The research and exhibitions team of an aviation electronics company wants to show visitors that a bird-sized reconnaissance drone can fly on beating wings. It needs a two-winged flapping-wing micro drone with a small display stand. The craft rests on the stand, lifts off by remote throttle, hovers and is set back by hand. It carries no payload at this stage.

The team builds about twenty a year for its own shows and test room, and repairs them itself. A worn motor or a tired cell must be replaceable without scrapping the craft. It flies indoors, in still air at 10 to 30 °C, close to people, so it must be light and must stop when the operator says so or the radio link is lost. Between flights it stands on a shelf in full view, with its stand taped down and no loose wiring showing. The team's charger has a three-pole lead of 1.2 mm pitch: plus, thermistor, minus.

This is a premium showpiece. Cost matters less than weight and finish, but twenty a year won't repay costly tooling.

The maker is a fine-mechanics prototype shop with turning, milling, wire erosion, sheet work, laser cutting, several kinds of 3D printing, vacuum casting and composites. It has outside suppliers for moulding, heat treatment, plating and circuit boards, and buys from miniature-drive and model-flight catalogues.

| Target | Limit |
|---|---|
| Span, wings spread | at most 140 mm |
| Height on the stand | at most 65 mm |
| Stand's footprint | at most 25 × 25 mm |
| Flying mass | at most 8 g |
| Lift | takes off and hovers under its own power |
| Supply | one rechargeable cell, 3.7 V nominal |
| Electrical power in the hover | 2 W |
| Hover on one charge | 90 s |
| Volume | 20 a year |

**Design reasoning**

**What the wings must do**

1. **Stroke and beat.** I put the spar tips 59.3 mm from pivots that stand 3.5 mm each side of the middle, which spans 125.6 mm. Each wing has about 900 mm² of film. With a 155° stroke at 40 Hz, the film's mean-square speed acts 29 mm out: 240 rad/s × 0.029 m = 7.0 m/s. At a lift coefficient of 1.4, a wing gives 0.5 × 1.2 × 1.4 × 0.0009 × 7.0² = 0.037 N, about 3.7 g, so the pair lifts 7.4 g. A 120° stroke would be easier to drive, but lift falls with its square, to 4.4 g, and the craft weighs an estimated 6.4 g. So the stroke stays at 155°.

2. **Load case.** The worst moment is the reversal at full throttle. I take 15 mNm at each wing, 18 N at the slider and 16 mNm at the crank as design loads, to be tested. At its root the 0.8 mm carbon spar sees 15 N·mm / (π × 0.8³ / 32) = 300 MPa, which pultruded carbon bears: it breaks in bending above 1,000 MPa.

**Turning a motor into 155° of wing**

3. **Gearmotor.** The crank needs about 5 mNm at 2,400 rpm. Direct drive would ask all of that from the motor. A 20.25:1 gearhead asks 5 / 20.25 = 0.25 mNm plus its own friction, which a 6 mm coreless can gives. The bought gearmotor turns 2,380 rpm at 5 mNm on 0.6 A, and its gears are rated for 20 mNm against the 16 mNm peak.

4. **Cords, not a pin in a slot.** A crank of 2.5 mm throw moves a slider by 5 mm. If the slider pushed a pin on each rocker, the pin would sit 2.5 / sin 77.5° = 2.56 mm out, and at the stroke's end its lever would shrink to 0.55 mm: 15 / 0.55 = 27 N a wing, just when the load peaks. A cord on a drum keeps its lever at 1.85 mm, so it needs 15 / 1.85 = 8.1 N. The stroke follows: 5 / 1.85 = 2.70 rad, or 155°.

5. **Cord tension.** Each rocker has two opposed cords of 0.3 mm braided Vectran, which doesn't creep. Drawn to 5 N, the slack side keeps 5 − 8.1 / 2 = about 1 N, so the cords have no backlash. The front cords are knotted in the slider. The back ones are pinched under a screw, reached through a 1.3 mm hole in the hoop, so they can be drawn again.

**Carrying 18 N in a craft this light**

6. **Crankshaft.** The roller's push acts 2.9 mm above the upper bearing. The two ball bearings stand 5.8 mm apart, so the upper one carries 18 × 8.7 / 5.8 = 27 N, against a static rating of about 33 N, and the lower one 9 N. The gearhead gets torque only, through a slot on its flats. The titanium journal is weakest where the crank's flat begins, 2.3 mm under the push: 18 × 2.3 / 0.25 = about 165 MPa, against a yield near 275 MPa. But the flat begins at a sharp notch, loaded eighty times a second, so the shaft's life isn't shown. Fatigue must be worked out there, and the corner rounded or the shaft made of titanium grade 5 if need be. The brass crank is pressed on a flat of the shaft.

7. **Roller and yoke.** A bronze roller runs in the slider's slot. The resin cheeks there are 0.89 mm thick and would be levered 0.9 mm from their root: over 3 mm of length that is about 41 MPa, repeated forty times a second. A hardened steel channel, 0.15 mm thick, lines the slot, and its web ties the two flanks together. How much bending it takes off the cheeks must still be worked out; if too little, they must be thicker.

8. **Guide.** Cords pull 3.3 mm above the guide rod and the roller pushes 3.3 mm below it, a couple of 18 × 6.6 = 119 N·mm. A bronze sleeve 7.6 mm long takes it. At the end of travel the 1.2 mm rod bends by 119 / 13.4 × 5.4 = 48 N·mm, or 280 MPa, so it is spring-hard stainless wire, which yields above 1,000 MPa. The sleeve still has 0.4 mm of room at each end.

9. **Pivots.** Each rocker turns on two brass bushes on a fixed 1 mm steel pin. The pin sits 2.1 mm deep in the deck, and a hoop holds its upper end. Held below only, the cords' 8.1 N would act 3.35 mm above the middle of that seat and press the resin with about 40 MPa at every beat. The guide rod's two nuts clamp the hoop.

**Letting the air set the wing's pitch**

10. **Film as the stop.** A pitch actuator or hinged stop would add mass to the moving wing. Instead the film hangs by a loose hem on the spar and by a sleeve on an upright root rod, 2.5 mm outboard of the pivot. It has 6 mm of slack in mid-stroke, so the air turns it about 52° at the short vein before it pulls taut. The membrane is 0.023 mm polyester, with two 0.4 mm carbon veins.

**Where the cell goes**

11. **Under the foot.** Beside the cage, the 0.8 g cell would sit 4.9 + 2 = 6.9 mm off the axis of lift, in full view. Below, it is 1.85 mm off, and a well in the stand hides it. A 25 mAh, 25C cell may give 0.625 A; at full throttle the motor takes 0.6 A and the radio 0.015 A. A flexing drive may ask for more, and an overloaded lithium cell can catch fire. So the flight board must measure the cell's current across a 0.05 Ω resistor, and shorten the motor's pulses to hold it below 0.625 A. In the model it reads only the cell's voltage and thermistor so far. The board hangs beside the cell, with 1 mm between them for parts up to 0.8 mm high. The cell's three-pole plug has the charger's pitch and poles, and is the main switch. Its socket is made for boards, so one must come in the box on a small board of its own, to be soldered pole for pole to the end of the charger's lead. The motor has two poles, so the plugs can't be swapped. All five leads cross the board's top edge between its two tabs.

12. **Motor heat.** In the hover the winding loses 0.55² × 1.4 = 0.42 W. An 8 mm duct round the can lets the downwash pass from window to window. I estimate a rise of 30 °C, so 60 °C in the warmest room, still to be tested with the steering's weight aboard. When a wing stalls, up to 2.3 W would go into the winding as heat, even with the current limit. So every 25 ms the flight board must stop its pulses for 0.1 ms and read the voltage that a turning rotor makes. If there is none for 0.2 s, it must cut the motor until the throttle is shut. By then the 0.21 g of copper has warmed by 2.3 × 0.2 / (0.21 × 0.385) = 6 °C. The model lacks this cut-off too.

**Making twenty a year**

- Cage and motor spacer: sintered nylon, which melts near 180 °C, against the motor's estimated 60 °C. One reamed bore lines up gearmotor, low bearing and bridge.
- Deck, hoop, slider, rockers, bridge, collars and stand: printed resin, with the fits reamed afterwards. Moulds wouldn't pay.
- Crankshaft, roller and bushes: turned; the shaft is then milled. Crank: milled brass.
- Wear strip: laser-cut, bent, then hardened on a mandrel that sizes its slot.
- Guide rod and pivot pins: ground wire. Guide sleeve: sawn bronze tube, reamed. Thrust washers: laser-cut PTFE.
- Flight board, and the small board with the charger's socket: made and populated by a board supplier.
- Membranes, hems, sleeves and tapes: cut film, folded or creased warm.
- Bought: gearmotor, ball bearings, crank pin, cell, connectors, carbon rod, cord, nuts, screw and shrink tube.

**Assembly**

1. Press the pin into the crank. Bond the upper bearing in the bridge, pass the shaft through and press the crank on.
2. Lower the bridge into the cage. From below, add the low bearing, spacer and gearmotor, which is bonded while it turns so that it centres itself.
3. Put the roller on its pin. Fit pivot pins, slider and guide rod to the deck, and lower it onto the cage.
4. Add washers and rockers. With a gauge holding them in step, hitch and tension the cords.
5. Fit the upper washers, hoop and nuts.
6. Build the wings flat, stand their root rods in the foot and push the spars in through the hems. Then glue on the tip caps, which keep the hems on.
7. Snap in the cell, bond the board's tabs and plug in.

The cell's leads pass between the board's tabs, so for a new cell, pull the plugs, free the tabs with debonder, and take out board and cell. For a new motor, also loosen the gearhead's cyanoacrylate and draw the motor out below.

**Check against the brief**

The model that follows has no steering, current limit, stall cut-off or charger's socket yet. These, the buyer's answer about power, the open sums above and the weak spots and tests below hold up its release for shows.

| Target | Verdict |
|---|---|
| Span 140 mm | met: 125.6 mm |
| Height 65 mm | met: 13 + 44.1 = 57.1 mm, to the pivot pins' tops |
| Footprint 25 × 25 mm | met: 22.4 × 19 mm; tape goes under the 1 mm rims of its hollow base, and its hold is to be tested |
| Flying mass 8 g | to be tested: 6.4 g estimated, and under 7.4 g with steering |
| Takes off and hovers | missed as drawn, since nothing keeps it upright; lift to be tested: 7.4 g of lift, 16% over the weight without steering |
| One 3.7 V cell | met |
| 2 W in the hover | missed by a little on paper: 3.7 × (0.55 + 0.015) = 2.1 W with the radio; to be tested. Steering adds to it, so I see no cheap cure: will the buyer allow 3.7 × 0.625 = 2.3 W, the most that the cell may give? |
| Hover 90 s | missed as drawn, for want of steering; charge to be tested: with steering at most 625 mA × 90 s / 3,600 = 16 of 25 mAh, if the voltage holds, also at 10 °C |
| Stop by remote and on link loss | to be tested with the firmware |
| Cell and motor replaceable | to be tested: the cell unclips, but debonder must free board and motor unharmed |
| Charger's three-pole lead | open: pitch and poles match, but the cell's JST ACH plug needs the socket from the box, soldered to the lead, and its small board is still to be drawn |
| No loose wiring in view | met on the stand: the leads lie under the foot |
| 20 a year | met: no moulds |

Weak spots, all still open:

- There is throttle only. Nothing keeps the craft upright, so a free 90 s hover isn't assured even if the cell lasts. Shows should start with short hops. It needs a gyro and small actuators that steer the wings. They must leave some of the 7.4 − 6.4 = 1 g of spare lift for climbing, and run on what motor and radio leave of the cell's 0.625 A. A tipping craft can drive its beating spars into an eye. So visitors stand behind a clear screen of 2 mm polycarbonate, which goes all round the flying space, 2 m high and with a net on top, and the crew inside it wear safety glasses. Screen, net and glasses belong to the show kit.
- The drive flexes. I estimate 15° of overswing at full throttle, which would bring each wing tip from 16 mm to about 1 mm from the middle plane. The wings may clap, loads may pass 18 N, and the drive may ask for more than the cell's 0.625 A, which the flight board's limit must then hold back. The first bench run sets the top throttle. The flight board's current limit may cost some lift. If too little is left, the drive must be made stiffer. Both the limit and the stall cut-off are still to be built in, and tested with the firmware.
- A hoop leg is 0.9 mm thick. Before it is clamped, 2 N at its tip gives 2 × 8.2 / 0.35 = 47 MPa, close to what printed resin bears, and the driver's hole adds a notch in the back leg. So the legs must be made thicker before release; until then the hoop needs careful handling.

design.py (build123d, millimetres) builds the pieces and their assembly, and ends with product, the parts list, where each made piece names the folder of its shop programs. Its other words: bodies: what moves as one, the first standing still; joins: how the copies of a body hold; joints: a tree, each at 0 in the pose drawn; after: joints that move first; holds_by: the pair that keeps a setting, or hand, or load; loose: taken away before the rest moves; loops: pins that close a linkage; couples: gears, screws, belts and cables; cables: drawn only; order: each copy with the way it comes from, and how far; show: about six seconds of the product at work; stands: false if it is held, hung or bolted down; mounted: what a wall, door or bench holds; slack: loose by nature, but captive; along: threaded on before the wire is fixed; slings: cloth or cord fast to two bodies; in_place: wound, tied or threaded where it sits; yearly: how many are made in a year; spec: the ratings, loads, sizes and flows of such a product; drives: what moves each axis; tools: tool points with their payload; unit: two parts of one bought reducer or screw. Part 1 of 2:

FILE: design.py
"""Flapping-wing micro drone. A gearmotor turns a crank; a slotted slider rocks each wing by two cords on a drum.
Its cell and flight board hang under its foot. It rests on a display block, with both in the block's well, and flies off it."""
from math import acos, asin, atan2, cos, degrees, hypot, radians, sin, tan

from build123d import *


# ---- Fits. Heights ending in _Z are taken from the stand's top face.
PIN_D = 0.8  # spars and root rods
PIN_HOLE = 0.85
PIVOT_D = 1  # pivot pins and crank pin
RUN, PIN_PRESS, SHAFT_PRESS = 0.03, 0.01, 0.02  # on diameter: an oiled running fit, and the crank's two press fits
PIVOT_HOLE = PIVOT_D + RUN
GLUE_GAP = 0.15  # a side, between printed faces
LEAD_IN = 0.3
THREAD_D, THREAD_PITCH, THREAD_CLEAR = 1.2, 0.25, 1.3  # M1.2

# ---- Stand
STAND_X, STAND_Y, STAND_EDGE = 19, 17, 0.3
STEP_X, STEP_Y, STEP_DROP, STEP_R = 1.7, 1, 5.5, 0.8  # the stepped edge: how far it stands out, and how far under the top
STAND_H, STAND_WALL = 13, 1
LEDGE, WELL_ROOM = 0.4, 0.25  # the foot's seat round the well, and the play in the well, a side

# ---- Cell and flight board
CELL_T, CELL_W, CELL_L, CELL_R, CELL_X = 4, 10, 12, 1.8, -1.85  # pouch cell 401012
CLIP_T, CLIP_ROOM, CLIP_W, CLIP_X, BACK_W, BACK_L = 1.2, 0.05, 2.4, -1.6, 2.4, 8  # two barbed fingers and a back for the cell
BARB, BARB_L, TONGUE_L = 0.4, 0.7, 1.5
BOARD_X, BOARD_T, BOARD_W, BOARD_TOP, BOARD_BOTTOM, BOARD_R = 1.15, 0.6, 12, -1, -12.4, 0.5
BOARD_TAB_W, BOARD_TAB_TOP, BOARD_GAP = 1.8, 1.4, 0.1  # two tabs are bonded in a slot of the foot
CELL_POLES, MOTOR_POLES = 3, 2  # plus, thermistor, minus: the two plugs can't be swapped
SOCKET_AT = {CELL_POLES: (2.65, -3.85), MOTOR_POLES: (-3.2, -3.85)}  # on the board
SOCKET_L, SOCKET_H, SOCKET_RIM, PLUG_L, PLUG_H, PLUG_RIM, PLUG_GRIP = 4.3, 1.4, 1.8, 3.6, 1.1, 0.3, 0.03  # JST ACH

# ---- Gearmotor: 6 mm body, 3.5 mm boss, 2 mm shaft with flats 1.5 across
MOTOR_D, MOTOR_Z, CAN_L, GEARHEAD_L, GEARHEAD_SEAM, GEARHEAD_NOSE_L = 6, 0.9, 12, 5.7, 3.2, 0.9
CRIMP_W, CRIMP_H, CRIMP_DEPTH, CRIMP_DROP, CRIMP_ANGLE = 1, 0.6, 0.12, 1.1, 30
CAN_WALL, END_CAP_L, ROTOR_SHAFT_D = 0.25, 1.2, 0.6
OUTPUT_BOSS_D, OUTPUT_BOSS_H, OUTPUT_D, OUTPUT_FLATS, OUTPUT_L, OUTPUT_FLAT_L = 3.5, 0.3, 2, 1.5, 3.2, 2.6
MODULE, SUN_TEETH, PLANET_TEETH, RING_TEETH = 0.15, 8, 10, 28
GEAR_W, FIRST_STAGE, STAGE_PITCH, CARRIER_D, CARRIER_T, PLANET_PIN_D = 1.3, 0.4, 2, 3.7, 0.5, 0.6
LEAD_D, LEAD_PITCH, LEAD_BEND, LEAD_BOSS_H = 0.5, 1.2, 1.5, 0.6
STAGE_RATIO = 1 + RING_TEETH / SUN_TEETH
PLANET_ORBIT = MODULE * (SUN_TEETH + PLANET_TEETH) / 2
GEARHEAD_Z = MOTOR_Z + CAN_L

# ---- Cage
FOOT_X, FOOT_Y, FOOT_R, FOOT_H, FOOT_EDGE = 10.6, 14.6, 5, 2.3, 0.15
CAGE_D, CAGE_H, CAGE_BORE, FLARE_H = 9.8, 20.9, 6.05, 3.7
WINDOW_W, WINDOW_SILL, WINDOW_TOP, WINDOW_R = 5.9, 4.2, 18.1, 2.2
DUCT_D, DUCT_TOP, SILL_T = 8, 15.3, 0.9  # air runs all round the motor's can, from window to window
COLUMN_W, BULGE_D, BULGE_Z, BULGE_RISE = 4.6, 10.7, 26.4, 0.7
CRANK_ROOM_Y, TENON_W, TENON_Y = 4.25, 2.4, 4.65
BRACE_W, BRACE_TOP_W, BRACE_T, BRACE_ROOT_T, BRACE_OUT, BRACE_IN, BRACE_NECK = 2.6, 5, 1, 1.5, 6.9, 5.2, 2.6
KNEE_Z, KNEE_R = 25, 2
ROOT_ROD_Y, ROOT_ROD_L, ROOT_ROD_TOP = 6, 25.5, 26.2
COLLAR_D, COLLAR_H, FERRULE_D, FERRULE_L = 2.4, 1.1, 1.6, 1.5

# ---- Crank and its two bearings
BEARING_ID, BEARING_OD, BEARING_W, BEARING_Z, BEARING_SEAT = 1.5, 4, 1.2, 25.4, 4.05  # 681X
LOW_BEARING_ID, LOW_BEARING_OD, LOW_BEARING_W, RACE_STEP = 3, 6, 2, 0.7  # MR63, open
SPACER_ID, SPACER_T = 4.6, 0.6
BRIDGE_D, BRIDGE_LIP, BRIDGE_LIP_D, EAR_W, EAR_Y, LEG_W = 5.3, 0.6, 3.4, 1.4, 4, 2.6
COUPLING_D, COUPLING_Z, COUPLING_L, COUPLING_DEPTH, COUPLING_SLOT, COUPLING_EDGE = 2.99, 19.4, 3.4, 2.6, 1.54, 0.15
SHOULDER_D, SHOULDER_H, JOURNAL_D, JOURNAL_FLAT = 2.1, 0.3, 1.49, 0.5
THROW, CRANK_T, CRANK_HUB_R, CRANK_TIP_R = 2.5, 1.3, 1.5, 1.1
ROLLER_D, ROLLER_L = 2, 1.2
CRANK_ANGLE = 20  # past the +X dead centre
LOW_BEARING_Z = GEARHEAD_Z + GEARHEAD_L + SPACER_T
BRIDGE_Z = BEARING_Z - BRIDGE_LIP
BRIDGE_TOP = BEARING_Z + BEARING_W
LEG_L = BRIDGE_Z - LOW_BEARING_Z - LOW_BEARING_W
CRANK_Z = BRIDGE_TOP + SHOULDER_H

# ---- Deck and hoop
DECK_Z, DECK_T, DECK_L, DECK_EDGE = 30.6, 1.6, 15.9, 0.3
DECK_WAIST, DECK_END_W, GUIDE_BOSS_D = (4.4, 3), 3.4, 3.2
GUIDE_D, NUT_D, NUT_H, NUT_EDGE = THREAD_D, 3, 1.2, 0.3  # one guide rod, with a round nut DIN 546 M1.2 on each end
GUIDE_SEAT, GUIDE_THREAD_L, NUT_SLOT_W, NUT_SLOT_H = 1.21, 1.8, 0.4, 0.3
SIDE_ROOM, END_ROOM = 0.15, 0.4  # round the slider
PIVOT_Y, PIVOT_Z, PIVOT_L, PIVOT_BOSS_D, PIVOT_BOSS_H = 3.5, 31.1, 13, 2.7, 1
VENT_D = 0.5
HOOP_T, HOOP_W, HOOP_H, HOOP_ARCH_T, HOOP_R, HOOP_INNER_R = 0.9, 2.2, 10.8, 1.3, 4.9, 4.6
PAD_W, PAD_DROP, PAD_RISE = 4.2, 2.9, 6
SPOT_D, SPOT_DEPTH, DRIVER_HOLE = 3.2, 0.2, 1.3  # seat for each nut, and the driver's way to the cord screw
CROWN_D, CROWN_T, CROWN_TIP_D, CROWN_TIP, CROWN_W, CROWN_BLEND = 3.8, 1.2, 1.9, 0.9, 2.4, 1.2
DECK_TOP = DECK_Z + DECK_T
GUIDE_Z = DECK_TOP
NUT_X = DECK_L / 2 + HOOP_T - SPOT_DEPTH
GUIDE_L = 2 * (NUT_X + NUT_H)

# ---- Slider
YOKE_X, YOKE_Y, YOKE_T, YOKE_R = 4.2, 6.6, 2, 0.4
YOKE_Z = 28.4
STRIP_T, STRIP_L, STRIP_H, STRIP_R, STRIP_GAP = 0.15, 6.4, 1.4, 0.25, 0.05  # a steel channel lines the slot, with a glue line at each flank
GUIDE_SLEEVE_D, GUIDE_SLEEVE_SEAT, GUIDE_SLEEVE_L = 1.9, 1.95, 7.6
BLOCK_W = 3.2
BAR_Z, BAR_FRONT, BAR_W, BAR_H, BAR_CHAMFER, RISER_BLEND = 35.5, 4.3, 2.8, 2.8, 0.6, 0.4
BAR_BACK, BAR_BACK_R = 3.7, 0.4
YOKE_SLOT = ROLLER_D + RUN  # between the wear strip's flanks
CHANNEL_L = GUIDE_SLEEVE_L + 2 * (THROW + END_ROOM)

# ---- Cords. Each runs from one end of the slider's bar round a drum, and is hitched round the spar holder.
# The two front ones are knotted in the bar. The two back ones are pinched under the cord screw: slacken it, draw each to 5 N, and tighten it again.
CORD_D, CORD_PITCH, CORD_HOLE, CORD_HOLE_X = 0.3, 1.2, 0.5, 3.4
KNOT_D, KNOT_L = 0.8, 0.8
CORD_SCREW_L, CORD_SCREW_HEAD_D, CORD_SCREW_HEAD_H, CORD_SCREW_SLOT = 3, 1.8, 0.7, 0.3  # spectacle screw
CORD_PILOT_D, CORD_PILOT_L = 0.95, 3.5
HOLDER_TIE_X, GROOVE_W, HUB_TIE_RISE = 3.3, 0.4, 4.65

# ---- Rockers
WASHER_D, WASHER_HOLE, WASHER_T = 2.4, 1.2, 0.2
HUB_D, HUB_L, DRUM_D = 4, 7.9, 3.4
HOLDER_L, HOLDER_W, HOLDER_H, HOLDER_R = 4.2, 3, 3.8, 0.6
TAB_R, TAB_W, TAB_H, TAB_RISE, TAB_ANGLE = 3, 1.5, 2.1, 4.85, 50
BUSH_D, BUSH_SEAT, BUSH_L, HUB_BORE = 1.67, 1.7, 1.4, 1.25
ROCKER_Z = DECK_TOP + PIVOT_BOSS_H + WASHER_T
CORD_R = (DRUM_D + CORD_D) / 2

# ---- Wings. Stations run out from the pivot, depths down from the spar.
SPAR_Z, SPAR_L, SPAR_TIP = 35.3, 58, 59.3
FILM_T, TAPE_T = 0.023, 0.03  # polyester: membrane and hem, stout enough to be snapped taut twice a beat; root sleeve and vein tapes
HEM_START, HEM_END, HEM_W, HEM_R = 4.35, 56, 4.2, 0.45
HEM_FLANK, HEM_NECK = 45, 0.8  # the hem's seam begins close under the spar, so that its loop can't open over the tip cap
SLEEVE_FLANK, CREASE_R, SLEEVE_NECK = 25, 0.3, 1.5
TRAILING_EDGE = [(47, 12.3), (34.5, 18.5)]
ROOT_CHORD, FOLD_STATION = 21.7, 4.3
FOLD_R, FOLD_ANGLE, PLEAT_W = 0.4, 160, 1.2  # at rest, the film's slack hangs in a pleat at the root
ROOT_SLEEVE_W, ROOT_SLEEVE_L, ROOT_SLEEVE_R = 2.8, 11.8, 0.57
VEIN_D, VEIN_TAPE_W, VEIN_TAPE_FLANK = 0.4, 2.2, 50
VEIN_BARE, VEIN_TIP_BARE = 5, 2  # what the tape leaves free at each end
LONG_VEIN = (4.5, 4.8, 10, 43)  # station, depth, angle to the spar, length
SHORT_VEIN = (5, 5.5, 34, 27)
TIP_CAP_D, TIP_CAP_L = 1.2, 3.1
BEAD_D, BEAD_L, BEAD_GAP = 1.3, 0.6, 0.1

LOW = (Align.CENTER, Align.CENTER, Align.MIN)
HIGH = (Align.CENTER, Align.CENTER, Align.MAX)
FROM_X, UNDER = (Align.MIN, Align.CENTER), (Align.CENTER, Align.MAX)


def polar(radius, angle):
    return Vector(radius * cos(radians(angle)), radius * sin(radians(angle)))


def spar_angle(crank):
    """Bearing of the right spar for a crank angle; the left one mirrors it. The drum rolls along its cords."""
    return 270 - degrees(polar(THROW, crank).X / CORD_R)


SLIDER_X = polar(THROW, CRANK_ANGLE).X
SPAR_ANGLE = spar_angle(CRANK_ANGLE)
STROKE = spar_angle(180) - spar_angle(0)  # 155 degrees

# The pleat: the film turns outward at the fold, turns back at the crest, and heads for the root rod.
ROOT_ROD_AT = polar(ROOT_ROD_Y - PIVOT_Y, 270 - SPAR_ANGLE)
FOLD_MID = FOLD_R + FILM_T / 2
CREST_TO_ROD = ROOT_ROD_AT - (FOLD_STATION, FOLD_MID) - polar(2 * FOLD_MID, 270 - FOLD_ANGLE) - polar(PLEAT_W, 180 - FOLD_ANGLE)
SLEEVE_ANGLE = degrees(atan2(-CREST_TO_ROD.Y, -CREST_TO_ROD.X) + asin(FOLD_MID / CREST_TO_ROD.length))  # to the spar
PLEAT_ANGLE = FOLD_ANGLE + SLEEVE_ANGLE
ROOT_PANEL_W = (CREST_TO_ROD.length**2 - FOLD_MID**2) ** 0.5 - SLEEVE_NECK
PLEAT_FLAT = radians(FOLD_ANGLE + PLEAT_ANGLE) * FOLD_MID + PLEAT_W + ROOT_PANEL_W + SLEEVE_NECK

# In mid-stroke the film has 6 mm of slack, 16 degrees on the root chord. The air twists the wing until the film is taut from the short vein's tip to the root rod.
SLACK = PLEAT_FLAT - (FOLD_STATION - (ROOT_ROD_Y - PIVOT_Y))
VEIN_TIP = polar(SHORT_VEIN[3], SHORT_VEIN[2]) + (SHORT_VEIN[0] - (ROOT_ROD_Y - PIVOT_Y), SHORT_VEIN[1])
PITCH = round(degrees(acos(1 - SLACK * (SLACK + 2 * VEIN_TIP.X) / (2 * ROOT_CHORD * VEIN_TIP.Y))))  # 52 degrees
PITCH_RANGE = 70  # the film bellies, so the hem and the wing's tip can turn further


def egg(big, small, distance):
    """A circle at the origin and a smaller one along X, joined by their tangents."""
    turn = degrees(acos((big - small) / distance))
    near, far = polar(big, turn), polar(small, turn) + (distance, 0)
    with BuildSketch() as outline:
        with BuildLine():
            ThreePointArc(near, (-big, 0), (near.X, -near.Y))
            Line((near.X, -near.Y), (far.X, -far.Y))
            ThreePointArc((far.X, -far.Y), (distance + small, 0), far)
            Line(far, near)
        make_face()
    return outline.sketch


def flatted(diameter, across):
    """A circle with two flats that face along X."""
    with BuildSketch() as outline:
        Circle(diameter / 2)
        Rectangle(across, diameter, mode=Mode.INTERSECT)
    return outline.sketch


def foot_outline(inset=0):
    with BuildSketch() as outline:
        RectangleRounded(FOOT_X - 2 * inset, FOOT_Y - 2 * inset, FOOT_R - inset)
    return outline.sketch


# ======================================================================== stand


def make_stand():
    base_x, base_y, base_h = STAND_X + 2 * STEP_X, STAND_Y + 2 * STEP_Y, STAND_H - STEP_DROP
    with BuildPart() as stand:
        with BuildSketch():  # the stepped edge
            RectangleRounded(base_x, base_y, 1.5 * STEP_R)
        extrude(amount=base_h)
        fillet(stand.edges().group_by(Axis.Z)[-1], STEP_R)
        with BuildPart() as block:
            Box(STAND_X, STAND_Y, STAND_H, align=LOW)
            chamfer(block.edges().filter_by(Axis.Z) + block.edges().group_by(Axis.Z)[-1], STAND_EDGE)
        for size_x, size_y, height in ((base_x, base_y, base_h), (STAND_X, STAND_Y, STAND_H)):  # cored out from below
            with BuildSketch():
                RectangleRounded(size_x - 2 * STAND_WALL, size_y - 2 * STAND_WALL, STEP_R)
            extrude(amount=height - STAND_WALL, mode=Mode.SUBTRACT)
        extrude(foot_outline(LEDGE - STAND_WALL), amount=STAND_H)  # the well, which the craft's foot covers
        extrude(foot_outline(LEDGE), amount=STAND_H, mode=Mode.SUBTRACT)
    return stand.part


# ======================================================================== cell and flight board


def cell_section(grow=0):
    with BuildSketch() as outline:
        RectangleRounded(CELL_T + 2 * grow, CELL_W + 2 * grow, CELL_R + grow)
    return outline.sketch


def make_cell():
    """Origin on the end that has the protection board and the leads."""
    with BuildPart() as cell:
        extrude(cell_section(), amount=-CELL_L)
    return cell.part


def board_outline():
    """X across the craft, Y up from the foot's underside. The leads cross between the two tabs."""
    with BuildSketch() as outline:
        with Locations((0, BOARD_TAB_TOP)):
            Rectangle(BOARD_W, BOARD_TAB_TOP - BOARD_BOTTOM, align=UNDER)
            Rectangle(BOARD_W - 2 * BOARD_TAB_W, BOARD_TAB_TOP - BOARD_TOP, align=UNDER, mode=Mode.SUBTRACT)
        fillet(outline.vertices(), BOARD_R)
    return outline.sketch


def make_flight_board():
    with BuildPart() as board:
        extrude(board_outline(), amount=BOARD_T)
    return board.part


def make_socket(poles):
    with BuildPart() as socket:
        Box(poles * LEAD_PITCH + SOCKET_RIM, SOCKET_L, SOCKET_H, align=LOW)
        with Locations((0, 0, SOCKET_H)):
            Box(poles * LEAD_PITCH + PLUG_RIM, PLUG_L, PLUG_H, align=HIGH, mode=Mode.SUBTRACT)
        with Locations((0, SOCKET_L / 2, SOCKET_H)):  # the leads leave at one end, which keys the plug
            with GridLocations(LEAD_PITCH, 0, poles, 1):
                Box(LEAD_D + 0.2, SOCKET_L, PLUG_H - 0.2, align=HIGH, mode=Mode.SUBTRACT)
    return socket.part


def make_plug(poles):
    with BuildPart() as plug:
        Box(poles * LEAD_PITCH + PLUG_RIM + PLUG_GRIP, PLUG_L + PLUG_GRIP, PLUG_H, align=HIGH)
        with Locations((0, PLUG_L / 2, -PLUG_H / 2)):
            with GridLocations(LEAD_PITCH, 0, poles, 1):
                Cylinder(LEAD_D / 2 + 0.05, 2, rotation=(90, 0, 0), mode=Mode.SUBTRACT)
    return plug.part


# ======================================================================== gearmotor, bought complete


def toothed(teeth, addendum, dedendum, thickness):
    """A wheel with one tooth along X; thickness is the tooth's share of the pitch."""
    pitch_r, corners = MODULE * teeth / 2, []
    for k in range(teeth):
        for rise, side in ((-dedendum, -1), (0, -1), (addendum, -1), (addendum, 1), (0, 1), (-dedendum, 1)):
            half = 180 / teeth * thickness * (1 - 0.55 * max(rise, 0))
            corners.append(polar(pitch_r + MODULE * rise, 360 / teeth * k + side * half))
    with BuildSketch() as wheel:
        Polygon(*corners, align=None)
    return wheel.sketch


def sun_wheel():
    """A gap lies along X."""
    return Rot(0, 0, 180 / SUN_TEETH) * toothed(SUN_TEETH, 0.9, 1.1, 0.42)


def make_motor_can():
    with BuildPart() as can:
        Cylinder(MOTOR_D / 2, CAN_L, align=LOW)
        fillet(can.edges().group_by(Axis.Z)[-1], 0.3)
        Cylinder(MOTOR_D / 2 - CAN_WALL, CAN_L - 0.6, align=LOW, mode=Mode.SUBTRACT)
        with Locations((0, 0, CAN_L)):  # tube with a sleeve bearing at each end
            Cylinder(0.8, CAN_L - 2.6, align=HIGH)
        Hole(ROTOR_SHAFT_D / 2 + 0.02)
        with Locations((0, 0, CAN_L - CRIMP_DROP)):  # crimps
            with PolarLocations(MOTOR_D / 2, 4, CRIMP_ANGLE):
                Box(2 * CRIMP_DEPTH, CRIMP_W, CRIMP_H, mode=Mode.SUBTRACT)
    return can.part


def make_motor_magnet():
    with BuildPart() as magnet:
        Cylinder(2.1, CAN_L - 3.6, align=LOW)
        Hole(0.8)
    return magnet.part


def make_motor_end_cap():
    with BuildPart() as cap:
        Cylinder(MOTOR_D / 2 - CAN_WALL, END_CAP_L, align=LOW)
        with Locations((0, 0, END_CAP_L)):  # brush room
            Cylinder(2, END_CAP_L / 2, align=HIGH, mode=Mode.SUBTRACT)
        with BuildSketch():
            SlotOverall(2.2, 1.2)
        extrude(amount=-LEAD_BOSS_H)
    return cap.part


def make_motor_rotor():
    with BuildPart() as rotor:
        with Locations((0, 0, END_CAP_L * 0.6)):
            Cylinder(ROTOR_SHAFT_D / 2, CAN_L + FIRST_STAGE - END_CAP_L * 0.6, align=LOW)
            Cylinder(0.6, 0.9, align=LOW)  # commutator
        with BuildSketch(Plane.XY.offset(CAN_L + FIRST_STAGE)):  # first sun
            add(sun_wheel())
        extrude(amount=GEAR_W)
    return rotor.part


def make_motor_winding():
    with BuildPart() as winding:
        Cylinder(2.6, CAN_L - 2.6, align=LOW)
        with Locations((0, 0, 0.5)):
            Cylinder(2.25, CAN_L, align=LOW, mode=Mode.SUBTRACT)
        Hole(ROTOR_SHAFT_D / 2)
    return winding.part


def make_gearhead_housing():
    with BuildPart() as housing:
        Cylinder(MOTOR_D / 2, GEARHEAD_L - GEARHEAD_NOSE_L, align=LOW)
        chamfer(housing.edges().group_by(Axis.Z)[0], 0.15)
        with BuildSketch(Plane.XY.offset(GEARHEAD_SEAM)):
            Circle(MOTOR_D / 2)
            Circle(MOTOR_D / 2 - 0.1, mode=Mode.SUBTRACT)
        extrude(amount=0.25, mode=Mode.SUBTRACT)
        with BuildSketch(Plane.XY.offset(FIRST_STAGE - 0.1)):  # ring gear for both stages
            add(toothed(RING_TEETH, 1.1, 0.9, 0.66))
        extrude(amount=2 * STAGE_PITCH + 0.1, mode=Mode.SUBTRACT)
        Hole(OUTPUT_D / 2 + 0.02)
    return housing.part


def make_gearhead_nose():
    with BuildPart() as nose:
        Cylinder(MOTOR_D / 2, GEARHEAD_NOSE_L, align=LOW)
        chamfer(nose.edges().group_by(Axis.Z)[-1], 0.15)
        Cylinder(OUTPUT_BOSS_D / 2, GEARHEAD_NOSE_L + OUTPUT_BOSS_H, align=LOW)
        Hole(OUTPUT_D / 2 + 0.02)
    return nose.part


def make_planet():
    with BuildPart() as planet:
        with BuildSketch():
            add(toothed(PLANET_TEETH, 0.9, 1.1, 0.42))
            Circle(PLANET_PIN_D / 2 + 0.02, mode=Mode.SUBTRACT)
        extrude(amount=GEAR_W)
    return planet.part


def make_carrier(output):
    """Three planet pins under a disc; on it the second sun, or the output shaft."""
    disc = STAGE_PITCH - 0.1 - CARRIER_T
    with BuildPart() as carrier:
        with PolarLocations(PLANET_ORBIT, 3):
            Cylinder(PLANET_PIN_D / 2, disc, align=LOW)
        with Locations((0, 0, disc)):
            Cylinder(CARRIER_D / 2, CARRIER_T, align=LOW)
        if output:
            shoulder = GEARHEAD_L + OUTPUT_L - OUTPUT_FLAT_L - FIRST_STAGE - STAGE_PITCH
            with Locations((0, 0, disc)):
                Cylinder(OUTPUT_D / 2, shoulder - disc, align=LOW)
            with BuildSketch(Plane.XY.offset(shoulder)):
                add(flatted(OUTPUT_D, OUTPUT_FLATS))
            extrude(amount=OUTPUT_FLAT_L)
            chamfer(carrier.edges().group_by(Axis.Z)[-1], COUPLING_EDGE)
        else:
            with BuildSketch(Plane.XY.offset(disc + CARRIER_T)):
                add(sun_wheel())
            extrude(amount=GEAR_W + 0.1)
    return carrier.part


# ======================================================================== frame


def deck_outline():
    """From each column the deck sweeps in to the width of the braces, and keeps 1 mm from the wings at both ends of the stroke."""
    column = (COLUMN_W / 2, (BULGE_D**2 - COLUMN_W**2) ** 0.5 / 2)
    flank = [column, DECK_WAIST, (BRACE_OUT, DECK_END_W / 2)]
    with BuildSketch() as outline:
        with BuildLine():
            RadiusArc((0, BULGE_D / 2), column, BULGE_D / 2)
            ThreePointArc(*flank)
            Polyline(flank[-1], (BRACE_OUT, 0), (0, 0), (0, BULGE_D / 2))
        make_face()
        mirror(about=Plane.XZ)
        mirror(about=Plane.YZ)
    return outline.sketch


def make_cage():
    r, bulge_r = CAGE_D / 2, BULGE_D / 2
    with BuildPart() as cage:
        with BuildSketch(Plane.XZ):  # two side columns, cut from a turned outline
            Polygon((0, CAGE_H), (r, CAGE_H), (r, BULGE_Z - BULGE_RISE), (bulge_r, BULGE_Z), (bulge_r, DECK_TOP), (0, DECK_TOP), align=None)
        revolve(axis=Axis.Z)
        Box(COLUMN_W, BULGE_D + 1, DECK_TOP, align=LOW, mode=Mode.INTERSECT)
        with Locations((0, 0, BRIDGE_TOP)):  # room for the crank and the yoke
            Box(COLUMN_W, 2 * CRANK_ROOM_Y, DECK_TOP, align=LOW, mode=Mode.SUBTRACT)
        with BuildSketch(Plane.XY.offset(DECK_Z)):  # a tenon on each column locates the deck
            Rectangle(COLUMN_W, BULGE_D + 1)
            with Locations((0, TENON_Y + 1), (0, -TENON_Y - 1)):
                Rectangle(TENON_W, 2, mode=Mode.SUBTRACT)
        extrude(amount=DECK_T, mode=Mode.SUBTRACT)
        with Locations((0, 0, DECK_TOP)):
            Box(COLUMN_W, BULGE_D, GLUE_GAP, align=HIGH, mode=Mode.SUBTRACT)
        with Locations((0, 0, BRIDGE_Z)):  # grooves for the bridge's ears
            Box(EAR_W + 2 * GLUE_GAP, 2 * (EAR_Y + GLUE_GAP), BRIDGE_TOP - BRIDGE_Z, align=LOW, mode=Mode.SUBTRACT)

        with BuildSketch(Plane.XZ):  # motor tube, flared at the foot
            Polygon((0, FOOT_H), (FOOT_X / 2 - 0.1, FOOT_H), (r, FOOT_H + FLARE_H), (r, CAGE_H), (0, CAGE_H), align=None)
        revolve(axis=Axis.Z)
        with Locations((0, ROOT_ROD_Y, FOOT_H), (0, -ROOT_ROD_Y, FOOT_H)):  # the flare makes way for each rod's collar
            Cylinder(COLLAR_D / 2 + GLUE_GAP, WINDOW_SILL, align=LOW, mode=Mode.SUBTRACT)
        with BuildSketch(Plane.XZ):
            with Locations((0, (WINDOW_SILL + WINDOW_TOP) / 2)):
                RectangleRounded(WINDOW_W, WINDOW_TOP - WINDOW_SILL, WINDOW_R)
        extrude(amount=FOOT_X, both=True, mode=Mode.SUBTRACT)
        Cylinder(CAGE_BORE / 2, DECK_TOP, align=LOW, mode=Mode.SUBTRACT)  # one bore lines up gearmotor, low bearing and bridge

        with BuildPart():  # two bowed braces
            with BuildSketch(Plane.XZ) as bow:
                root = r - 0.2
                Polygon((root - BRACE_ROOT_T, CAGE_H - 1), (root, CAGE_H - 1), (root, CAGE_H), (BRACE_OUT, KNEE_Z), (BRACE_OUT, DECK_Z), (BRACE_IN, DECK_Z),
                        (BRACE_IN, DECK_Z - BRACE_NECK), (BRACE_OUT - BRACE_T, KNEE_Z + 0.3), (root - BRACE_ROOT_T, CAGE_H + 0.2), align=None)
                fillet(bow.vertices().filter_by_position(Axis.Y, KNEE_Z - 1, DECK_Z - 1), KNEE_R)
                mirror(about=Plane.YZ)
            extrude(amount=BRACE_TOP_W, both=True)
            with BuildSketch(Plane.YZ):  # above the knee each flares, until it runs flush into the deck's flanks
                with BuildLine():
                    Polyline((BRACE_TOP_W / 2, DECK_Z), (0, DECK_Z), (0, 0), (BRACE_W / 2, 0), (BRACE_W / 2, KNEE_Z + 1))
                    TangentArc((BRACE_W / 2, KNEE_Z + 1), (BRACE_TOP_W / 2, DECK_Z), tangent=(0, 1))
                make_face()
                mirror(about=Plane.YZ)
            extrude(amount=DECK_L, both=True, mode=Mode.INTERSECT)
            extrude(deck_outline(), amount=DECK_Z, dir=(0, 0, 1), mode=Mode.INTERSECT)

        with BuildPart() as foot:
            extrude(foot_outline(), amount=FOOT_H)
            chamfer(foot.edges().group_by(Axis.Z)[0], FOOT_EDGE)
            with Locations((0, ROOT_ROD_Y, FOOT_H), (0, -ROOT_ROD_Y, FOOT_H)):
                Hole(PIN_HOLE / 2, FOOT_H - (ROOT_ROD_TOP - ROOT_ROD_L))
            with Locations((BOARD_X + BOARD_T / 2, 0, 0)):  # slot for the board's tabs
                Box(BOARD_T + 2 * BOARD_GAP, BOARD_W + 2 * BOARD_GAP, BOARD_TAB_TOP, align=LOW, mode=Mode.SUBTRACT)

        with BuildPart():  # clip for the cell, and a tongue opposite: they centre the craft in the stand's well
            with BuildSketch(Plane.XZ):
                with Locations((CLIP_X, 0)):
                    Rectangle(CLIP_W, CELL_L + CLIP_ROOM + BARB_L, align=UNDER)
            extrude(amount=CELL_W / 2 + CLIP_ROOM + CLIP_T, both=True)
            with Locations((CELL_X, 0, 0)):
                Box(CELL_T + 2 * (CLIP_ROOM + CLIP_T), BACK_W, BACK_L, align=HIGH)
            with BuildSketch():
                with Locations((CELL_X, 0)):
                    add(cell_section(CLIP_ROOM))
                    Rectangle(CELL_T, CELL_W - CELL_R, align=FROM_X)
            extrude(amount=-CELL_L - CLIP_ROOM, mode=Mode.SUBTRACT)
            with BuildSketch(Plane.YZ):  # a barb with a lead-in under each finger
                with Locations((0, -CELL_L - CLIP_ROOM)):
                    Polygon((CELL_W / 2 - BARB, 0), (BARB - CELL_W / 2, 0), (-CELL_W / 2 - BARB / 2, -BARB_L), (CELL_W / 2 + BARB / 2, -BARB_L), align=None)
            extrude(amount=FOOT_X, both=True, mode=Mode.SUBTRACT)
            with Locations((DUCT_D / 2, 0, 0)):
                Box(FOOT_X, BACK_W, TONGUE_L, align=(Align.MIN, Align.CENTER, Align.MAX))
            extrude(foot_outline(LEDGE + WELL_ROOM), amount=-STAND_H, mode=Mode.INTERSECT)

        for start, end in ((0, WINDOW_SILL - SILL_T), (WINDOW_SILL, DUCT_TOP)):  # the duct; under the windows a ring steadies the can
            with Locations((0, 0, start)):
                Cylinder(DUCT_D / 2, end - start, align=LOW, mode=Mode.SUBTRACT)
            with Locations((0, 0, end)):
                Cone(CAGE_BORE / 2 + LEAD_IN, CAGE_BORE / 2, LEAD_IN, align=LOW, mode=Mode.SUBTRACT)
    return cage.part


def make_bearing_bridge():
    height = BRIDGE_TOP - BRIDGE_Z
    with BuildPart() as bridge:
        with BuildSketch(Plane.XY.offset(height)):  # two legs pilot in the cage's bore and stop the low bearing
            Circle(LOW_BEARING_OD / 2)
            Circle(SPACER_ID / 2, mode=Mode.SUBTRACT)
            Rectangle(LEG_W, LOW_BEARING_OD, mode=Mode.INTERSECT)
        extrude(amount=-height - LEG_L)
        chamfer(bridge.edges().group_by(Axis.Z)[0].filter_by(GeomType.CIRCLE).sort_by(SortBy.RADIUS)[-2:], LEAD_IN / 2)
        with BuildSketch():
            Circle(BRIDGE_D / 2)
            Rectangle(EAR_W, 2 * EAR_Y)
            Circle(BRIDGE_LIP_D / 2, mode=Mode.SUBTRACT)
        extrude(amount=height)
        with Locations((0, 0, height)):
            CounterSinkHole(BEARING_SEAT / 2, (BEARING_SEAT + LEAD_IN) / 2, BEARING_W, 90)
    return bridge.part


def make_ring(bore, outside, width):
    with BuildPart() as ring:
        Cylinder(outside / 2, width, align=LOW)
        Hole(bore / 2)
    return ring.part


def make_bearing_ring(bore, outside, width, inner):
    race = bore + RACE_STEP
    return make_ring(bore, race, width) if inner else make_ring(race + 0.1, outside, width)


def make_motor_spacer():
    """Stops the gearmotor on the low bearing's outer ring."""
    return make_ring(SPACER_ID, MOTOR_D, SPACER_T)


def make_deck():
    """A slim plate with a window for the slider. Origin in the middle of the underside."""
    guide = Plane.YZ.shift_origin((0, 0, GUIDE_Z - DECK_Z))
    with BuildPart() as deck:
        extrude(deck_outline(), amount=DECK_T, dir=(0, 0, 1))
        fillet([edge for edge in deck.edges().group_by(Axis.Z)[-1].filter_by(GeomType.CIRCLE) if abs(edge.center().X) > COLUMN_W / 2], DECK_EDGE)
        with BuildSketch():  # notches for the columns' tenons
            with Locations((0, TENON_Y - GLUE_GAP + 1), (0, -TENON_Y + GLUE_GAP - 1)):
                Rectangle(TENON_W + 2 * GLUE_GAP, 2)
        extrude(amount=DECK_T, mode=Mode.SUBTRACT)
        with BuildSketch(guide):  # a round boss at each end holds the guide rod
            Circle(GUIDE_BOSS_D / 2)
        extrude(amount=DECK_L / 2, both=True)
        Box(2 * BRACE_IN, BLOCK_W + 2 * SIDE_ROOM, DECK_T + GUIDE_BOSS_D, align=LOW, mode=Mode.SUBTRACT)  # the window's flanks keep the slider upright
        with BuildSketch(guide):  # the guide sleeve runs on into the bosses
            Circle(GUIDE_SLEEVE_D / 2 + SIDE_ROOM)
        extrude(amount=CHANNEL_L / 2, both=True, mode=Mode.SUBTRACT)
        with BuildSketch(guide):
            Circle(GUIDE_SEAT / 2)
        extrude(amount=DECK_L, both=True, mode=Mode.SUBTRACT)
        with Locations(*[(0, side * PIVOT_Y, DECK_T + PIVOT_BOSS_H) for side in (1, -1)]):  # a boss deepens each pivot pin's seat; the pin stops on its floor
            Cylinder(PIVOT_BOSS_D / 2, PIVOT_BOSS_H, align=HIGH)
            CounterSinkHole(PIVOT_HOLE / 2, (PIVOT_HOLE + LEAD_IN) / 2, DECK_TOP + PIVOT_BOSS_H - PIVOT_Z, 90)
            Hole(VENT_D / 2)
    return deck.part


def make_hoop():
    """Origin in the middle of the guide rod."""
    under = HOOP_H - HOOP_ARCH_T
    with BuildPart() as hoop:
        with BuildSketch(Plane.XZ):  # the arch
            RectangleRounded(DECK_L + 2 * HOOP_T, 2 * HOOP_H, HOOP_R)
            RectangleRounded(DECK_L, 2 * under, HOOP_INNER_R, mode=Mode.SUBTRACT)
            with Locations((0, -PAD_DROP)):  # lead-in over the deck's ends
                Trapezoid(DECK_L + 2 * LEAD_IN, 2 * LEAD_IN, degrees(atan2(2, 1)), align=(Align.CENTER, Align.MIN), mode=Mode.SUBTRACT)
        extrude(amount=PAD_W, both=True)
        with BuildSketch(Plane.YZ):  # each leg widens to a pad, which is forked over the guide rod
            eye = PAD_W / 2 - PAD_DROP
            with BuildLine():
                Polyline((PAD_W / 2, eye), (PAD_W / 2, 1), (HOOP_W / 2, PAD_RISE), (HOOP_W / 2, HOOP_H + 1),
                         (-HOOP_W / 2, HOOP_H + 1), (-HOOP_W / 2, PAD_RISE), (-PAD_W / 2, 1), (-PAD_W / 2, eye))
                ThreePointArc((-PAD_W / 2, eye), (0, -PAD_DROP), (PAD_W / 2, eye))
            make_face()
            SlotCenterPoint((0, -PAD_DROP), (0, 0), THREAD_CLEAR, mode=Mode.SUBTRACT)
        extrude(amount=DECK_L, both=True, mode=Mode.INTERSECT)
        with Locations(Location((0, 0, BAR_Z - GUIDE_Z), (0, -90, 0))):  # through the back leg
            Cylinder(DRIVER_HOLE / 2, DECK_L, align=LOW, mode=Mode.SUBTRACT)
        with Locations(*[Location((side * (DECK_L / 2 + HOOP_T), 0, 0), (0, side * 90, 0)) for side in (1, -1)]):
            Cylinder(SPOT_D / 2, SPOT_DEPTH, align=HIGH, mode=Mode.SUBTRACT)
        with BuildSketch(Plane.XY.offset(under)) as cross:  # a cross bar, blended into the arch
            Rectangle(CROWN_W, 2 * PIVOT_Y)
            Rectangle(DECK_L - 2 * HOOP_INNER_R, HOOP_W)
            fillet(cross.vertices().sort_by_distance((0, 0))[:4], CROWN_BLEND)
        extrude(amount=HOOP_ARCH_T)
        with Locations(*[(0, side * PIVOT_Y, under + CROWN_T) for side in (1, -1)]):  # a peaked boss holds each pivot pin
            Cylinder(CROWN_D / 2, CROWN_T, align=HIGH)
            Cone(CROWN_D / 2, CROWN_TIP_D / 2, CROWN_TIP, align=LOW)
            Hole(PIVOT_HOLE / 2)
        with Locations(*[Location((0, side * PIVOT_Y, under), (180, 0, 0)) for side in (1, -1)]):
            CounterSinkHole(PIVOT_HOLE / 2, PIVOT_HOLE / 2 + LEAD_IN, CROWN_T, 90)
    return hoop.part


def make_rod(diameter, length, edge=0):
    with BuildPart() as rod:
        Cylinder(diameter / 2, length, align=LOW)
        if edge:
            chamfer(rod.edges().filter_by(GeomType.CIRCLE), edge)
    return rod.part


def make_guide_rod():
    """Threaded at both ends: its nuts clamp the hoop on the deck."""
    return make_rod(GUIDE_D, GUIDE_L, 0.1)


def make_hoop_nut():
    with BuildPart() as nut:
        Cylinder(NUT_D / 2, NUT_H, align=LOW)
        fillet(nut.edges().group_by(Axis.Z)[-1], NUT_EDGE)
        with Locations((0, 0, NUT_H)):
            Box(NUT_D, NUT_SLOT_W, NUT_SLOT_H, align=HIGH, mode=Mode.SUBTRACT)
        Hole(THREAD_D / 2)
    return nut.part


def make_pivot_pin():
    return make_rod(PIVOT_D, PIVOT_L, 0.1)


def make_rod_collar():
    with BuildPart() as collar:
        Cylinder(COLLAR_D / 2, COLLAR_H, align=LOW)
        fillet(collar.edges().group_by(Axis.Z)[-1], 0.6)
        Hole(PIN_HOLE / 2)
    return collar.part


# ======================================================================== drive


def journal_section(diameter, flat):
    """A circle with one flat, which faces -X."""
    with BuildSketch() as outline:
        Circle(diameter / 2)
        with Locations((-flat, 0)):
            Rectangle(diameter, diameter, align=FROM_X, mode=Mode.INTERSECT)
    return outline.sketch


def make_crankshaft():
    shoulder = BEARING_Z - COUPLING_Z
    with BuildPart() as shaft:
        Cylinder(COUPLING_D / 2, COUPLING_L, align=LOW)
        chamfer(shaft.edges().filter_by(GeomType.CIRCLE), COUPLING_EDGE)
        Cylinder(SHOULDER_D / 2, shoulder, align=LOW)
        Cylinder(JOURNAL_D / 2, CRANK_Z + CRANK_T - COUPLING_Z, align=LOW)
        chamfer(shaft.edges().group_by(Axis.Z)[-1], COUPLING_EDGE)
        with Locations((-JOURNAL_FLAT, 0, shoulder + BEARING_W)):  # flat for the crank
            Box(JOURNAL_D, JOURNAL_D, 2 * CRANK_T, align=(Align.MAX, Align.CENTER, Align.MIN), mode=Mode.SUBTRACT)
        Box(COUPLING_SLOT, 2 * COUPLING_D, COUPLING_DEPTH, align=LOW, mode=Mode.SUBTRACT)  # takes the gearmotor's flats; the low bearing hoops both prongs
    return shaft.part


def crank_bore():
    return journal_section(JOURNAL_D - SHAFT_PRESS, JOURNAL_FLAT - SHAFT_PRESS / 2)


def make_crank():
    with BuildPart() as crank:
        extrude(egg(CRANK_HUB_R, CRANK_TIP_R, THROW), amount=CRANK_T)
        Cylinder(SHOULDER_D / 2, SHOULDER_H, align=HIGH)  # clamps the bearing's inner ring on the shaft's shoulder
        with BuildSketch():
            add(crank_bore())
            with Locations((THROW, 0)):
                Circle((PIVOT_D - PIN_PRESS) / 2)
        extrude(amount=CRANK_T, both=True, mode=Mode.SUBTRACT)
    return crank.part


def make_plain_bearing(diameter, bore, length):
    with BuildPart() as bearing:
        Cylinder(diameter / 2, length, align=LOW)
        chamfer(bearing.edges().group_by(Axis.Z)[-1], 0.1)
        Hole(bore / 2)
    return bearing.part


def make_crank_roller():
    """Captive between the crank and the roof of the yoke's slot."""
    return make_plain_bearing(ROLLER_D, PIVOT_HOLE, ROLLER_L)


def cord_z(side, end):
    """end: 1 at the bar's +X end, else -1. Each side has a low and a high cord, so that their pulls don't roll the slider."""
    return BAR_Z - side * end * CORD_PITCH / 2


def slot_section(width, height, radius):
    """Open below, with round corners under its roof. Origin in the middle of the mouth."""
    with BuildSketch() as outline:
        Rectangle(width, height, align=(Align.CENTER, Align.MIN))
        fillet(outline.vertices().group_by(Axis.Y)[-1], radius)
    return outline.sketch


def make_slider():
    """Origin on the guide rod, over the middle of the yoke's slot."""
    bar, yoke = BAR_Z - GUIDE_Z, Plane.XY.offset(YOKE_Z - GUIDE_Z)
    with BuildPart() as slider:
        with BuildSketch(Plane.XZ) as cross:  # a bar on a riser
            with Locations((0, bar)):
                Rectangle(YOKE_X, BAR_Z - YOKE_Z - YOKE_T, align=UNDER)
            with Locations((-BAR_BACK, bar)):
                Rectangle(BAR_BACK + BAR_FRONT, BAR_H, align=FROM_X)
            chamfer(cross.vertices().group_by(Axis.Y)[-1].sort_by(Axis.X)[-1], BAR_CHAMFER)
            fillet(cross.vertices().group_by(Axis.Y)[1].sort_by(Axis.X)[1:3], RISER_BLEND)
        extrude(amount=BAR_W / 2, both=True)
        fillet(slider.edges().filter_by(Axis.Z).group_by(Axis.X)[0], BAR_BACK_R)  # the back cords run round these edges
        with BuildSketch(Plane.YZ):  # guide block
            Circle(BLOCK_W / 2)
            Rectangle(BLOCK_W, GUIDE_Z - YOKE_Z - YOKE_T, align=UNDER)
        extrude(amount=YOKE_X / 2, both=True)
        with BuildSketch(yoke):
            RectangleRounded(YOKE_X, YOKE_Y, YOKE_R)
        extrude(amount=YOKE_T)
        with BuildSketch(Plane.XZ.shift_origin(yoke.origin)):
            add(slot_section(YOKE_SLOT + 2 * (STRIP_T + STRIP_GAP), STRIP_H, STRIP_R + STRIP_T))
        extrude(amount=YOKE_Y, both=True, mode=Mode.SUBTRACT)
        Cylinder(GUIDE_SLEEVE_SEAT / 2, 2 * YOKE_X, rotation=(0, 90, 0), mode=Mode.SUBTRACT)
        with Locations(*[Location((CORD_HOLE_X, side * BAR_W / 2, cord_z(side, 1) - GUIDE_Z), (-side * 90, 0, 0)) for side in (1, -1)]):
            CounterBoreHole(CORD_HOLE / 2, KNOT_D / 2, KNOT_L)  # each front cord's stopper knot lies sunk in the other flank
        with Locations(Location((-BAR_BACK, 0, bar), (0, -90, 0))):  # pilot for the cord screw
            Hole(CORD_PILOT_D / 2, CORD_PILOT_L)
    return slider.part


def make_guide_sleeve():
    return make_ring(GUIDE_D + RUN, GUIDE_SLEEVE_D, GUIDE_SLEEVE_L)


def make_cord_screw():
    with BuildPart() as screw:
        Cylinder(CORD_SCREW_HEAD_D / 2, CORD_SCREW_HEAD_H, align=LOW)
        fillet(screw.edges().group_by(Axis.Z)[-1], THREAD_PITCH)
        with Locations((0, 0, CORD_SCREW_HEAD_H)):
            Box(2 * CORD_SCREW_HEAD_D, CORD_SCREW_SLOT, CORD_SCREW_HEAD_H, mode=Mode.SUBTRACT)
        Cylinder(THREAD_D / 2, CORD_SCREW_L, align=HIGH)
        chamfer(screw.edges().group_by(Axis.Z)[0], 0.15)
    return screw.part


def make_wear_strip():
    """Bent to a channel, whose web ties the two flanks and takes the roller's push. Bonded in the yoke's slot round a gauge pin, which sets the roller's play."""
    with BuildPart() as strip:
        with BuildSketch(Plane.XZ):
            add(slot_section(YOKE_SLOT + 2 * STRIP_T, STRIP_H, STRIP_R + STRIP_T))
            add(slot_section(YOKE_SLOT, STRIP_H - STRIP_T, STRIP_R), mode=Mode.SUBTRACT)
        extrude(amount=STRIP_L / 2, both=True)
    return strip.part


def holder_section(depth=0):
    with BuildSketch() as outline:
        RectangleRounded(HOLDER_W - 2 * depth, HOLDER_H - 2 * depth, HOLDER_R - depth)
    return outline.sketch


def make_rocker(side):
    """Origin at the lower end of the hub, X along the spar. side: 1 right, -1 left."""
    spar = Plane.YZ.shift_origin((0, 0, SPAR_Z - ROCKER_Z))
    with BuildPart() as rocker:
        Cylinder(DRUM_D / 2, HOLDER_H, align=LOW)
        with Locations((0, 0, HOLDER_H)):
            Cylinder(HUB_D / 2, HUB_L - HOLDER_H, align=LOW)
        chamfer(rocker.edges().group_by(Axis.Z)[-1], 0.2)
        with BuildSketch(spar):  # spar holder
            add(holder_section())
        extrude(amount=HOLDER_L)
        with BuildSketch(spar.offset(HOLDER_TIE_X)):  # groove for the cords' hitch
            add(holder_section())
            add(holder_section(CORD_D), mode=Mode.SUBTRACT)
        extrude(amount=GROOVE_W / 2, both=True, mode=Mode.SUBTRACT)
        with BuildSketch(Plane.XY.offset(TAB_RISE)):  # tab under which the cords' tails are tied off
            Rectangle(TAB_R, TAB_W, rotation=side * TAB_ANGLE, align=FROM_X)
        extrude(amount=TAB_H)
        Hole(HUB_BORE / 2)
        with Locations((0, 0, BUSH_L / 2), (0, 0, HUB_L - BUSH_L / 2)):  # bush seats
            Cylinder(BUSH_SEAT / 2, BUSH_L, mode=Mode.SUBTRACT)
        with BuildSketch(spar.offset(SPAR_TIP - SPAR_L)):
            Circle(PIN_HOLE / 2)
        extrude(amount=HOLDER_L, mode=Mode.SUBTRACT)
    return rocker.part


def make_right_rocker():
    return make_rocker(1)


def make_left_rocker():
    return make_rocker(-1)


def make_bush():
    """A rocker's pair is bonded with a pin in place, which sets it in line."""
    return make_plain_bearing(BUSH_D, PIVOT_HOLE, BUSH_L)


def make_thrust_washer():
    return make_ring(WASHER_HOLE, WASHER_D, WASHER_T)


def make_binding(outline):
    """The drive cords' ends, drawn tight round an outline."""
    with BuildPart() as binding:
        with BuildSketch():
            add(outline)
            offset(amount=CORD_D)
            add(outline, mode=Mode.SUBTRACT)
        extrude(amount=CORD_D / 2, both=True)
        ends = binding.faces().sort_by(Axis.Z)
        fillet(ends[0].outer_wire().edges() + ends[-1].outer_wire().edges(), 0.4 * CORD_D)
    return binding.part


# ======================================================================== wings: X along the spar, Y up, Z across the film


def membrane_outline():
    """The flat part of the film, outboard of the fold."""
    with BuildSketch() as outline:
        with BuildLine():
            Polyline((FOLD_STATION, -ROOT_CHORD), (FOLD_STATION, -HEM_NECK), (HEM_END, -HEM_NECK), (HEM_END, -HEM_W))
            outer = ThreePointArc((HEM_END, -HEM_W), *[(station, -depth) for station, depth in TRAILING_EDGE])
            TangentArc(outer @ 1, (FOLD_STATION, -ROOT_CHORD), tangent=outer % 1)
        make_face()
    return outline.sketch


def pleat_strips(out):
    """Fold and flat, twice: the way that the fold turns, its angle, the flat's width, and the film's height at the flat's two ends."""
    return [(out, FOLD_ANGLE, PLEAT_W, ROOT_CHORD - HEM_W, ROOT_SLEEVE_L), (-out, PLEAT_ANGLE, ROOT_PANEL_W, ROOT_SLEEVE_L, ROOT_SLEEVE_L)]

def make_membrane(out):
    """out: 1 if the pleat hangs toward +Z, else -1."""
    at = Pos(FOLD_STATION, -ROOT_CHORD, 0)
    with BuildPart() as film:
        extrude(membrane_outline(), amount=FILM_T / 2, both=True)
        for turn, angle, width, high, low in pleat_strips(out):
            centre = at * Pos(0, 0, turn * FOLD_MID)
            with BuildSketch(Plane(at * Plane.YZ.location)):
                Rectangle(high, FILM_T, align=FROM_X)
            revolve(axis=Axis(centre.position, (0, turn, 0)), revolution_arc=angle)
            at = centre * Rot(0, turn * angle, 0) * Pos(0, 0, -turn * FOLD_MID)
            with BuildSketch(Plane(at)):
                Polygon((0, 0), (0, high), (-width, low), (-width, 0), align=None)
            extrude(amount=FILM_T / 2, both=True)
            at = at * Pos(-width, 0, 0)
    return film.part


def make_right_membrane():
    return make_membrane(-1)


def make_left_membrane():
    return make_membrane(1)


def sleeve_face(loop, slope, width, thickness, grow):
    """What a strip encloses when it is looped round a rod and closed on the film: its inner face, or grown to its outer."""
    radius, half, flank = loop + grow, FILM_T / 2 + grow, radians(slope)
    touch = (radius * cos(flank), -radius * sin(flank))
    knee = (radius - half * cos(flank)) / sin(flank)
    with BuildSketch() as outline:
        with BuildLine():
            Polyline(touch, (half, -knee), (half, -width), (-half, -width), (-half, -knee), (-touch[0], touch[1]))
            ThreePointArc((-touch[0], touch[1]), (0, radius), touch)
        make_face()
        fillet(outline.vertices().group_by(Axis.Y)[1], CREASE_R + thickness - grow)
    return outline.sketch


def make_sleeve(loop, slope, width, length, thickness):
    """Plain film looped round a rod along X, with both legs along -Y. Only the legs are glued; the loop is dry and turns on the rod."""
    with BuildPart() as sleeve:
        with BuildSketch(Plane.ZY):
            add(sleeve_face(loop, slope, width, thickness, thickness))
            add(sleeve_face(loop, slope, width, thickness, 0), mode=Mode.SUBTRACT)
        extrude(amount=-length)
    return sleeve.part


def make_hem():
    return make_sleeve(HEM_R, HEM_FLANK, HEM_W, HEM_END - HEM_START, FILM_T)


def make_root_sleeve():
    return make_sleeve(ROOT_SLEEVE_R, SLEEVE_FLANK, ROOT_SLEEVE_W, ROOT_SLEEVE_L, TAPE_T)


def ridge_face(grow):
    """What lies under a tape that is pressed down over a vein: its inner face, or grown to its outer."""
    radius, flank = VEIN_D / 2 + grow, radians(VEIN_TAPE_FLANK)
    touch = (radius * sin(flank), VEIN_D / 2 + radius * cos(flank))
    foot = touch[0] + (touch[1] - grow) / tan(flank)
    with BuildSketch() as outline:
        with BuildLine():
            Polyline(touch, (foot, grow), (VEIN_TAPE_W / 2, grow), (VEIN_TAPE_W / 2, -1), (-VEIN_TAPE_W / 2, -1), (-VEIN_TAPE_W / 2, grow), (-foot, grow), (-touch[0], touch[1]))
            ThreePointArc((-touch[0], touch[1]), (0, VEIN_D / 2 + radius), touch)
        make_face()
        fillet(outline.vertices().group_by(Axis.Y)[1].sort_by(Axis.X)[1:3], CREASE_R + TAPE_T - grow)
    return outline.sketch


def tape_length(vein):
    return vein[3] - VEIN_BARE - VEIN_TIP_BARE


def make_vein_tape(vein):
    with BuildPart() as tape:
        with BuildSketch(Plane.YZ):
            add(ridge_face(TAPE_T))
            add(ridge_face(0), mode=Mode.SUBTRACT)
        extrude(amount=tape_length(vein))
    return tape.part


def make_long_vein_tape():
    return make_vein_tape(LONG_VEIN)


def make_short_vein_tape():
    return make_vein_tape(SHORT_VEIN)


def make_shrink_tube(diameter, length):
    """Shrunk onto a rod over a drop of glue."""
    return make_ring(PIN_D, diameter, length)


# ======================================================================== places


def body_at(x=0, y=0, z=0, turn=0):
    return Location((x, y, STAND_H + z), (0, 0, turn))


def point(place, x=0, y=0, z=0):
    return list((place * Pos(x, y, z)).position)


def planet_places(stage, carrier_angle):
    z = GEARHEAD_Z + FIRST_STAGE + stage * STAGE_PITCH
    return [body_at(z=z, turn=a) * Location((PLANET_ORBIT, 0, 0), (0, 0, -a * RING_TEETH / PLANET_TEETH)) for a in (carrier_angle + 120 * k for k in range(3))]


def vein_place(side, vein):
    """On the film's outer face at the vein's root, X along the vein."""
    station, depth, angle, _ = vein
    return WING[side] * Location((station, -depth, 0), (0, 0, -angle)) * Rot(180 * (side > 0), 0, 0) * Pos(0, 0, FILM_T / 2)


SIDES = (1, -1)  # right, at -Y, and left
ALONG_X, UPSIDE_DOWN = Rot(0, 90, 0), Rot(180, 0, 0)
ROCKER = {side: body_at(0, -side * PIVOT_Y, ROCKER_Z, side * SPAR_ANGLE) for side in SIDES}
WING = {side: ROCKER[side] * Location((0, 0, SPAR_Z - ROCKER_Z), (90, 0, 0)) for side in SIDES}
ROOT_SLEEVE = {side: body_at(0, -side * ROOT_ROD_Y, SPAR_Z - ROOT_CHORD, side * (SPAR_ANGLE + SLEEVE_ANGLE) + 90) * Rot(0, -90, 0) for side in SIDES}
PLANETS = planet_places(0, CRANK_ANGLE * STAGE_RATIO) + planet_places(1, CRANK_ANGLE)
CRANK = body_at(z=CRANK_Z, turn=CRANK_ANGLE)
ROTOR_ANGLE = CRANK_ANGLE * STAGE_RATIO**2
SLIDER = body_at(SLIDER_X, 0, GUIDE_Z)
CORD_SCREW = body_at(SLIDER_X - BAR_BACK - CORD_D, 0, BAR_Z) * Rot(0, -90, 0)
BOARD = body_at(BOARD_X) * Plane.YZ.location
SOCKET = {poles: BOARD * Pos(*at, BOARD_T) for poles, at in SOCKET_AT.items()}
PLUG = {poles: place * Pos(0, 0, SOCKET_H) for poles, place in SOCKET.items()}
ROLLER = CRANK * Pos(THROW, 0, CRANK_T)

if __name__ == "__main__":
    hoop_nut, planet, pivot_pin = make_hoop_nut(), make_planet(), make_pivot_pin()
    bush, washer, collar = make_bush(), make_thrust_washer(), make_rod_collar()
    hub_binding, holder_binding = make_binding(Circle(HUB_D / 2)), make_binding(holder_section(CORD_D))
    spar, root_rod, tip_cap, bead = make_rod(PIN_D, SPAR_L), make_rod(PIN_D, ROOT_ROD_L), make_shrink_tube(TIP_CAP_D, TIP_CAP_L), make_shrink_tube(BEAD_D, BEAD_L)
    long_vein, short_vein, ferrule = make_rod(VEIN_D, LONG_VEIN[3]), make_rod(VEIN_D, SHORT_VEIN[3]), make_shrink_tube(FERRULE_D, FERRULE_L)
    hem, root_sleeve, long_tape, short_tape = make_hem(), make_root_sleeve(), make_long_vein_tape(), make_short_vein_tape()
    assembly = Compound(children=[
        Location((0, 0, 0)) * make_stand(),  # Stand-1
        body_at() * make_cage(),  # Cage-1
        body_at(CELL_X) * make_cell(),  # Cell-1
        BOARD * make_flight_board(),  # Flight board-1
        SOCKET[CELL_POLES] * make_socket(CELL_POLES),  # Cell socket-1
        PLUG[CELL_POLES] * make_plug(CELL_POLES),  # Cell plug-1
        SOCKET[MOTOR_POLES] * make_socket(MOTOR_POLES),  # Motor socket-1
        PLUG[MOTOR_POLES] * make_plug(MOTOR_POLES),  # Motor plug-1
        body_at(z=MOTOR_Z) * make_motor_can(),  # Motor can-1
        body_at(z=MOTOR_Z + 2.8) * make_motor_magnet(),  # Motor magnet-1
        body_at(z=MOTOR_Z) * make_motor_end_cap(),  # Motor end cap-1
        body_at(z=MOTOR_Z, turn=ROTOR_ANGLE) * make_motor_rotor(),  # Motor rotor-1
        body_at(z=MOTOR_Z + 1.7, turn=ROTOR_ANGLE) * make_motor_winding(),  # Motor winding-1
        body_at(z=GEARHEAD_Z) * make_gearhead_housing(),  # Gearhead housing-1
        body_at(z=GEARHEAD_Z + GEARHEAD_L - GEARHEAD_NOSE_L) * make_gearhead_nose(),  # Gearhead nose-1
        *[place * planet for place in PLANETS],  # Planet
        body_at(z=GEARHEAD_Z + FIRST_STAGE, turn=CRANK_ANGLE * STAGE_RATIO) * make_carrier(False),  # First carrier-1
        body_at(z=GEARHEAD_Z + FIRST_STAGE + STAGE_PITCH, turn=CRANK_ANGLE) * make_carrier(True),  # Output carrier-1
        body_at(z=COUPLING_Z, turn=CRANK_ANGLE) * make_crankshaft(),  # Crankshaft-1
        body_at(z=BRIDGE_Z) * make_bearing_bridge(),  # Bearing bridge-1
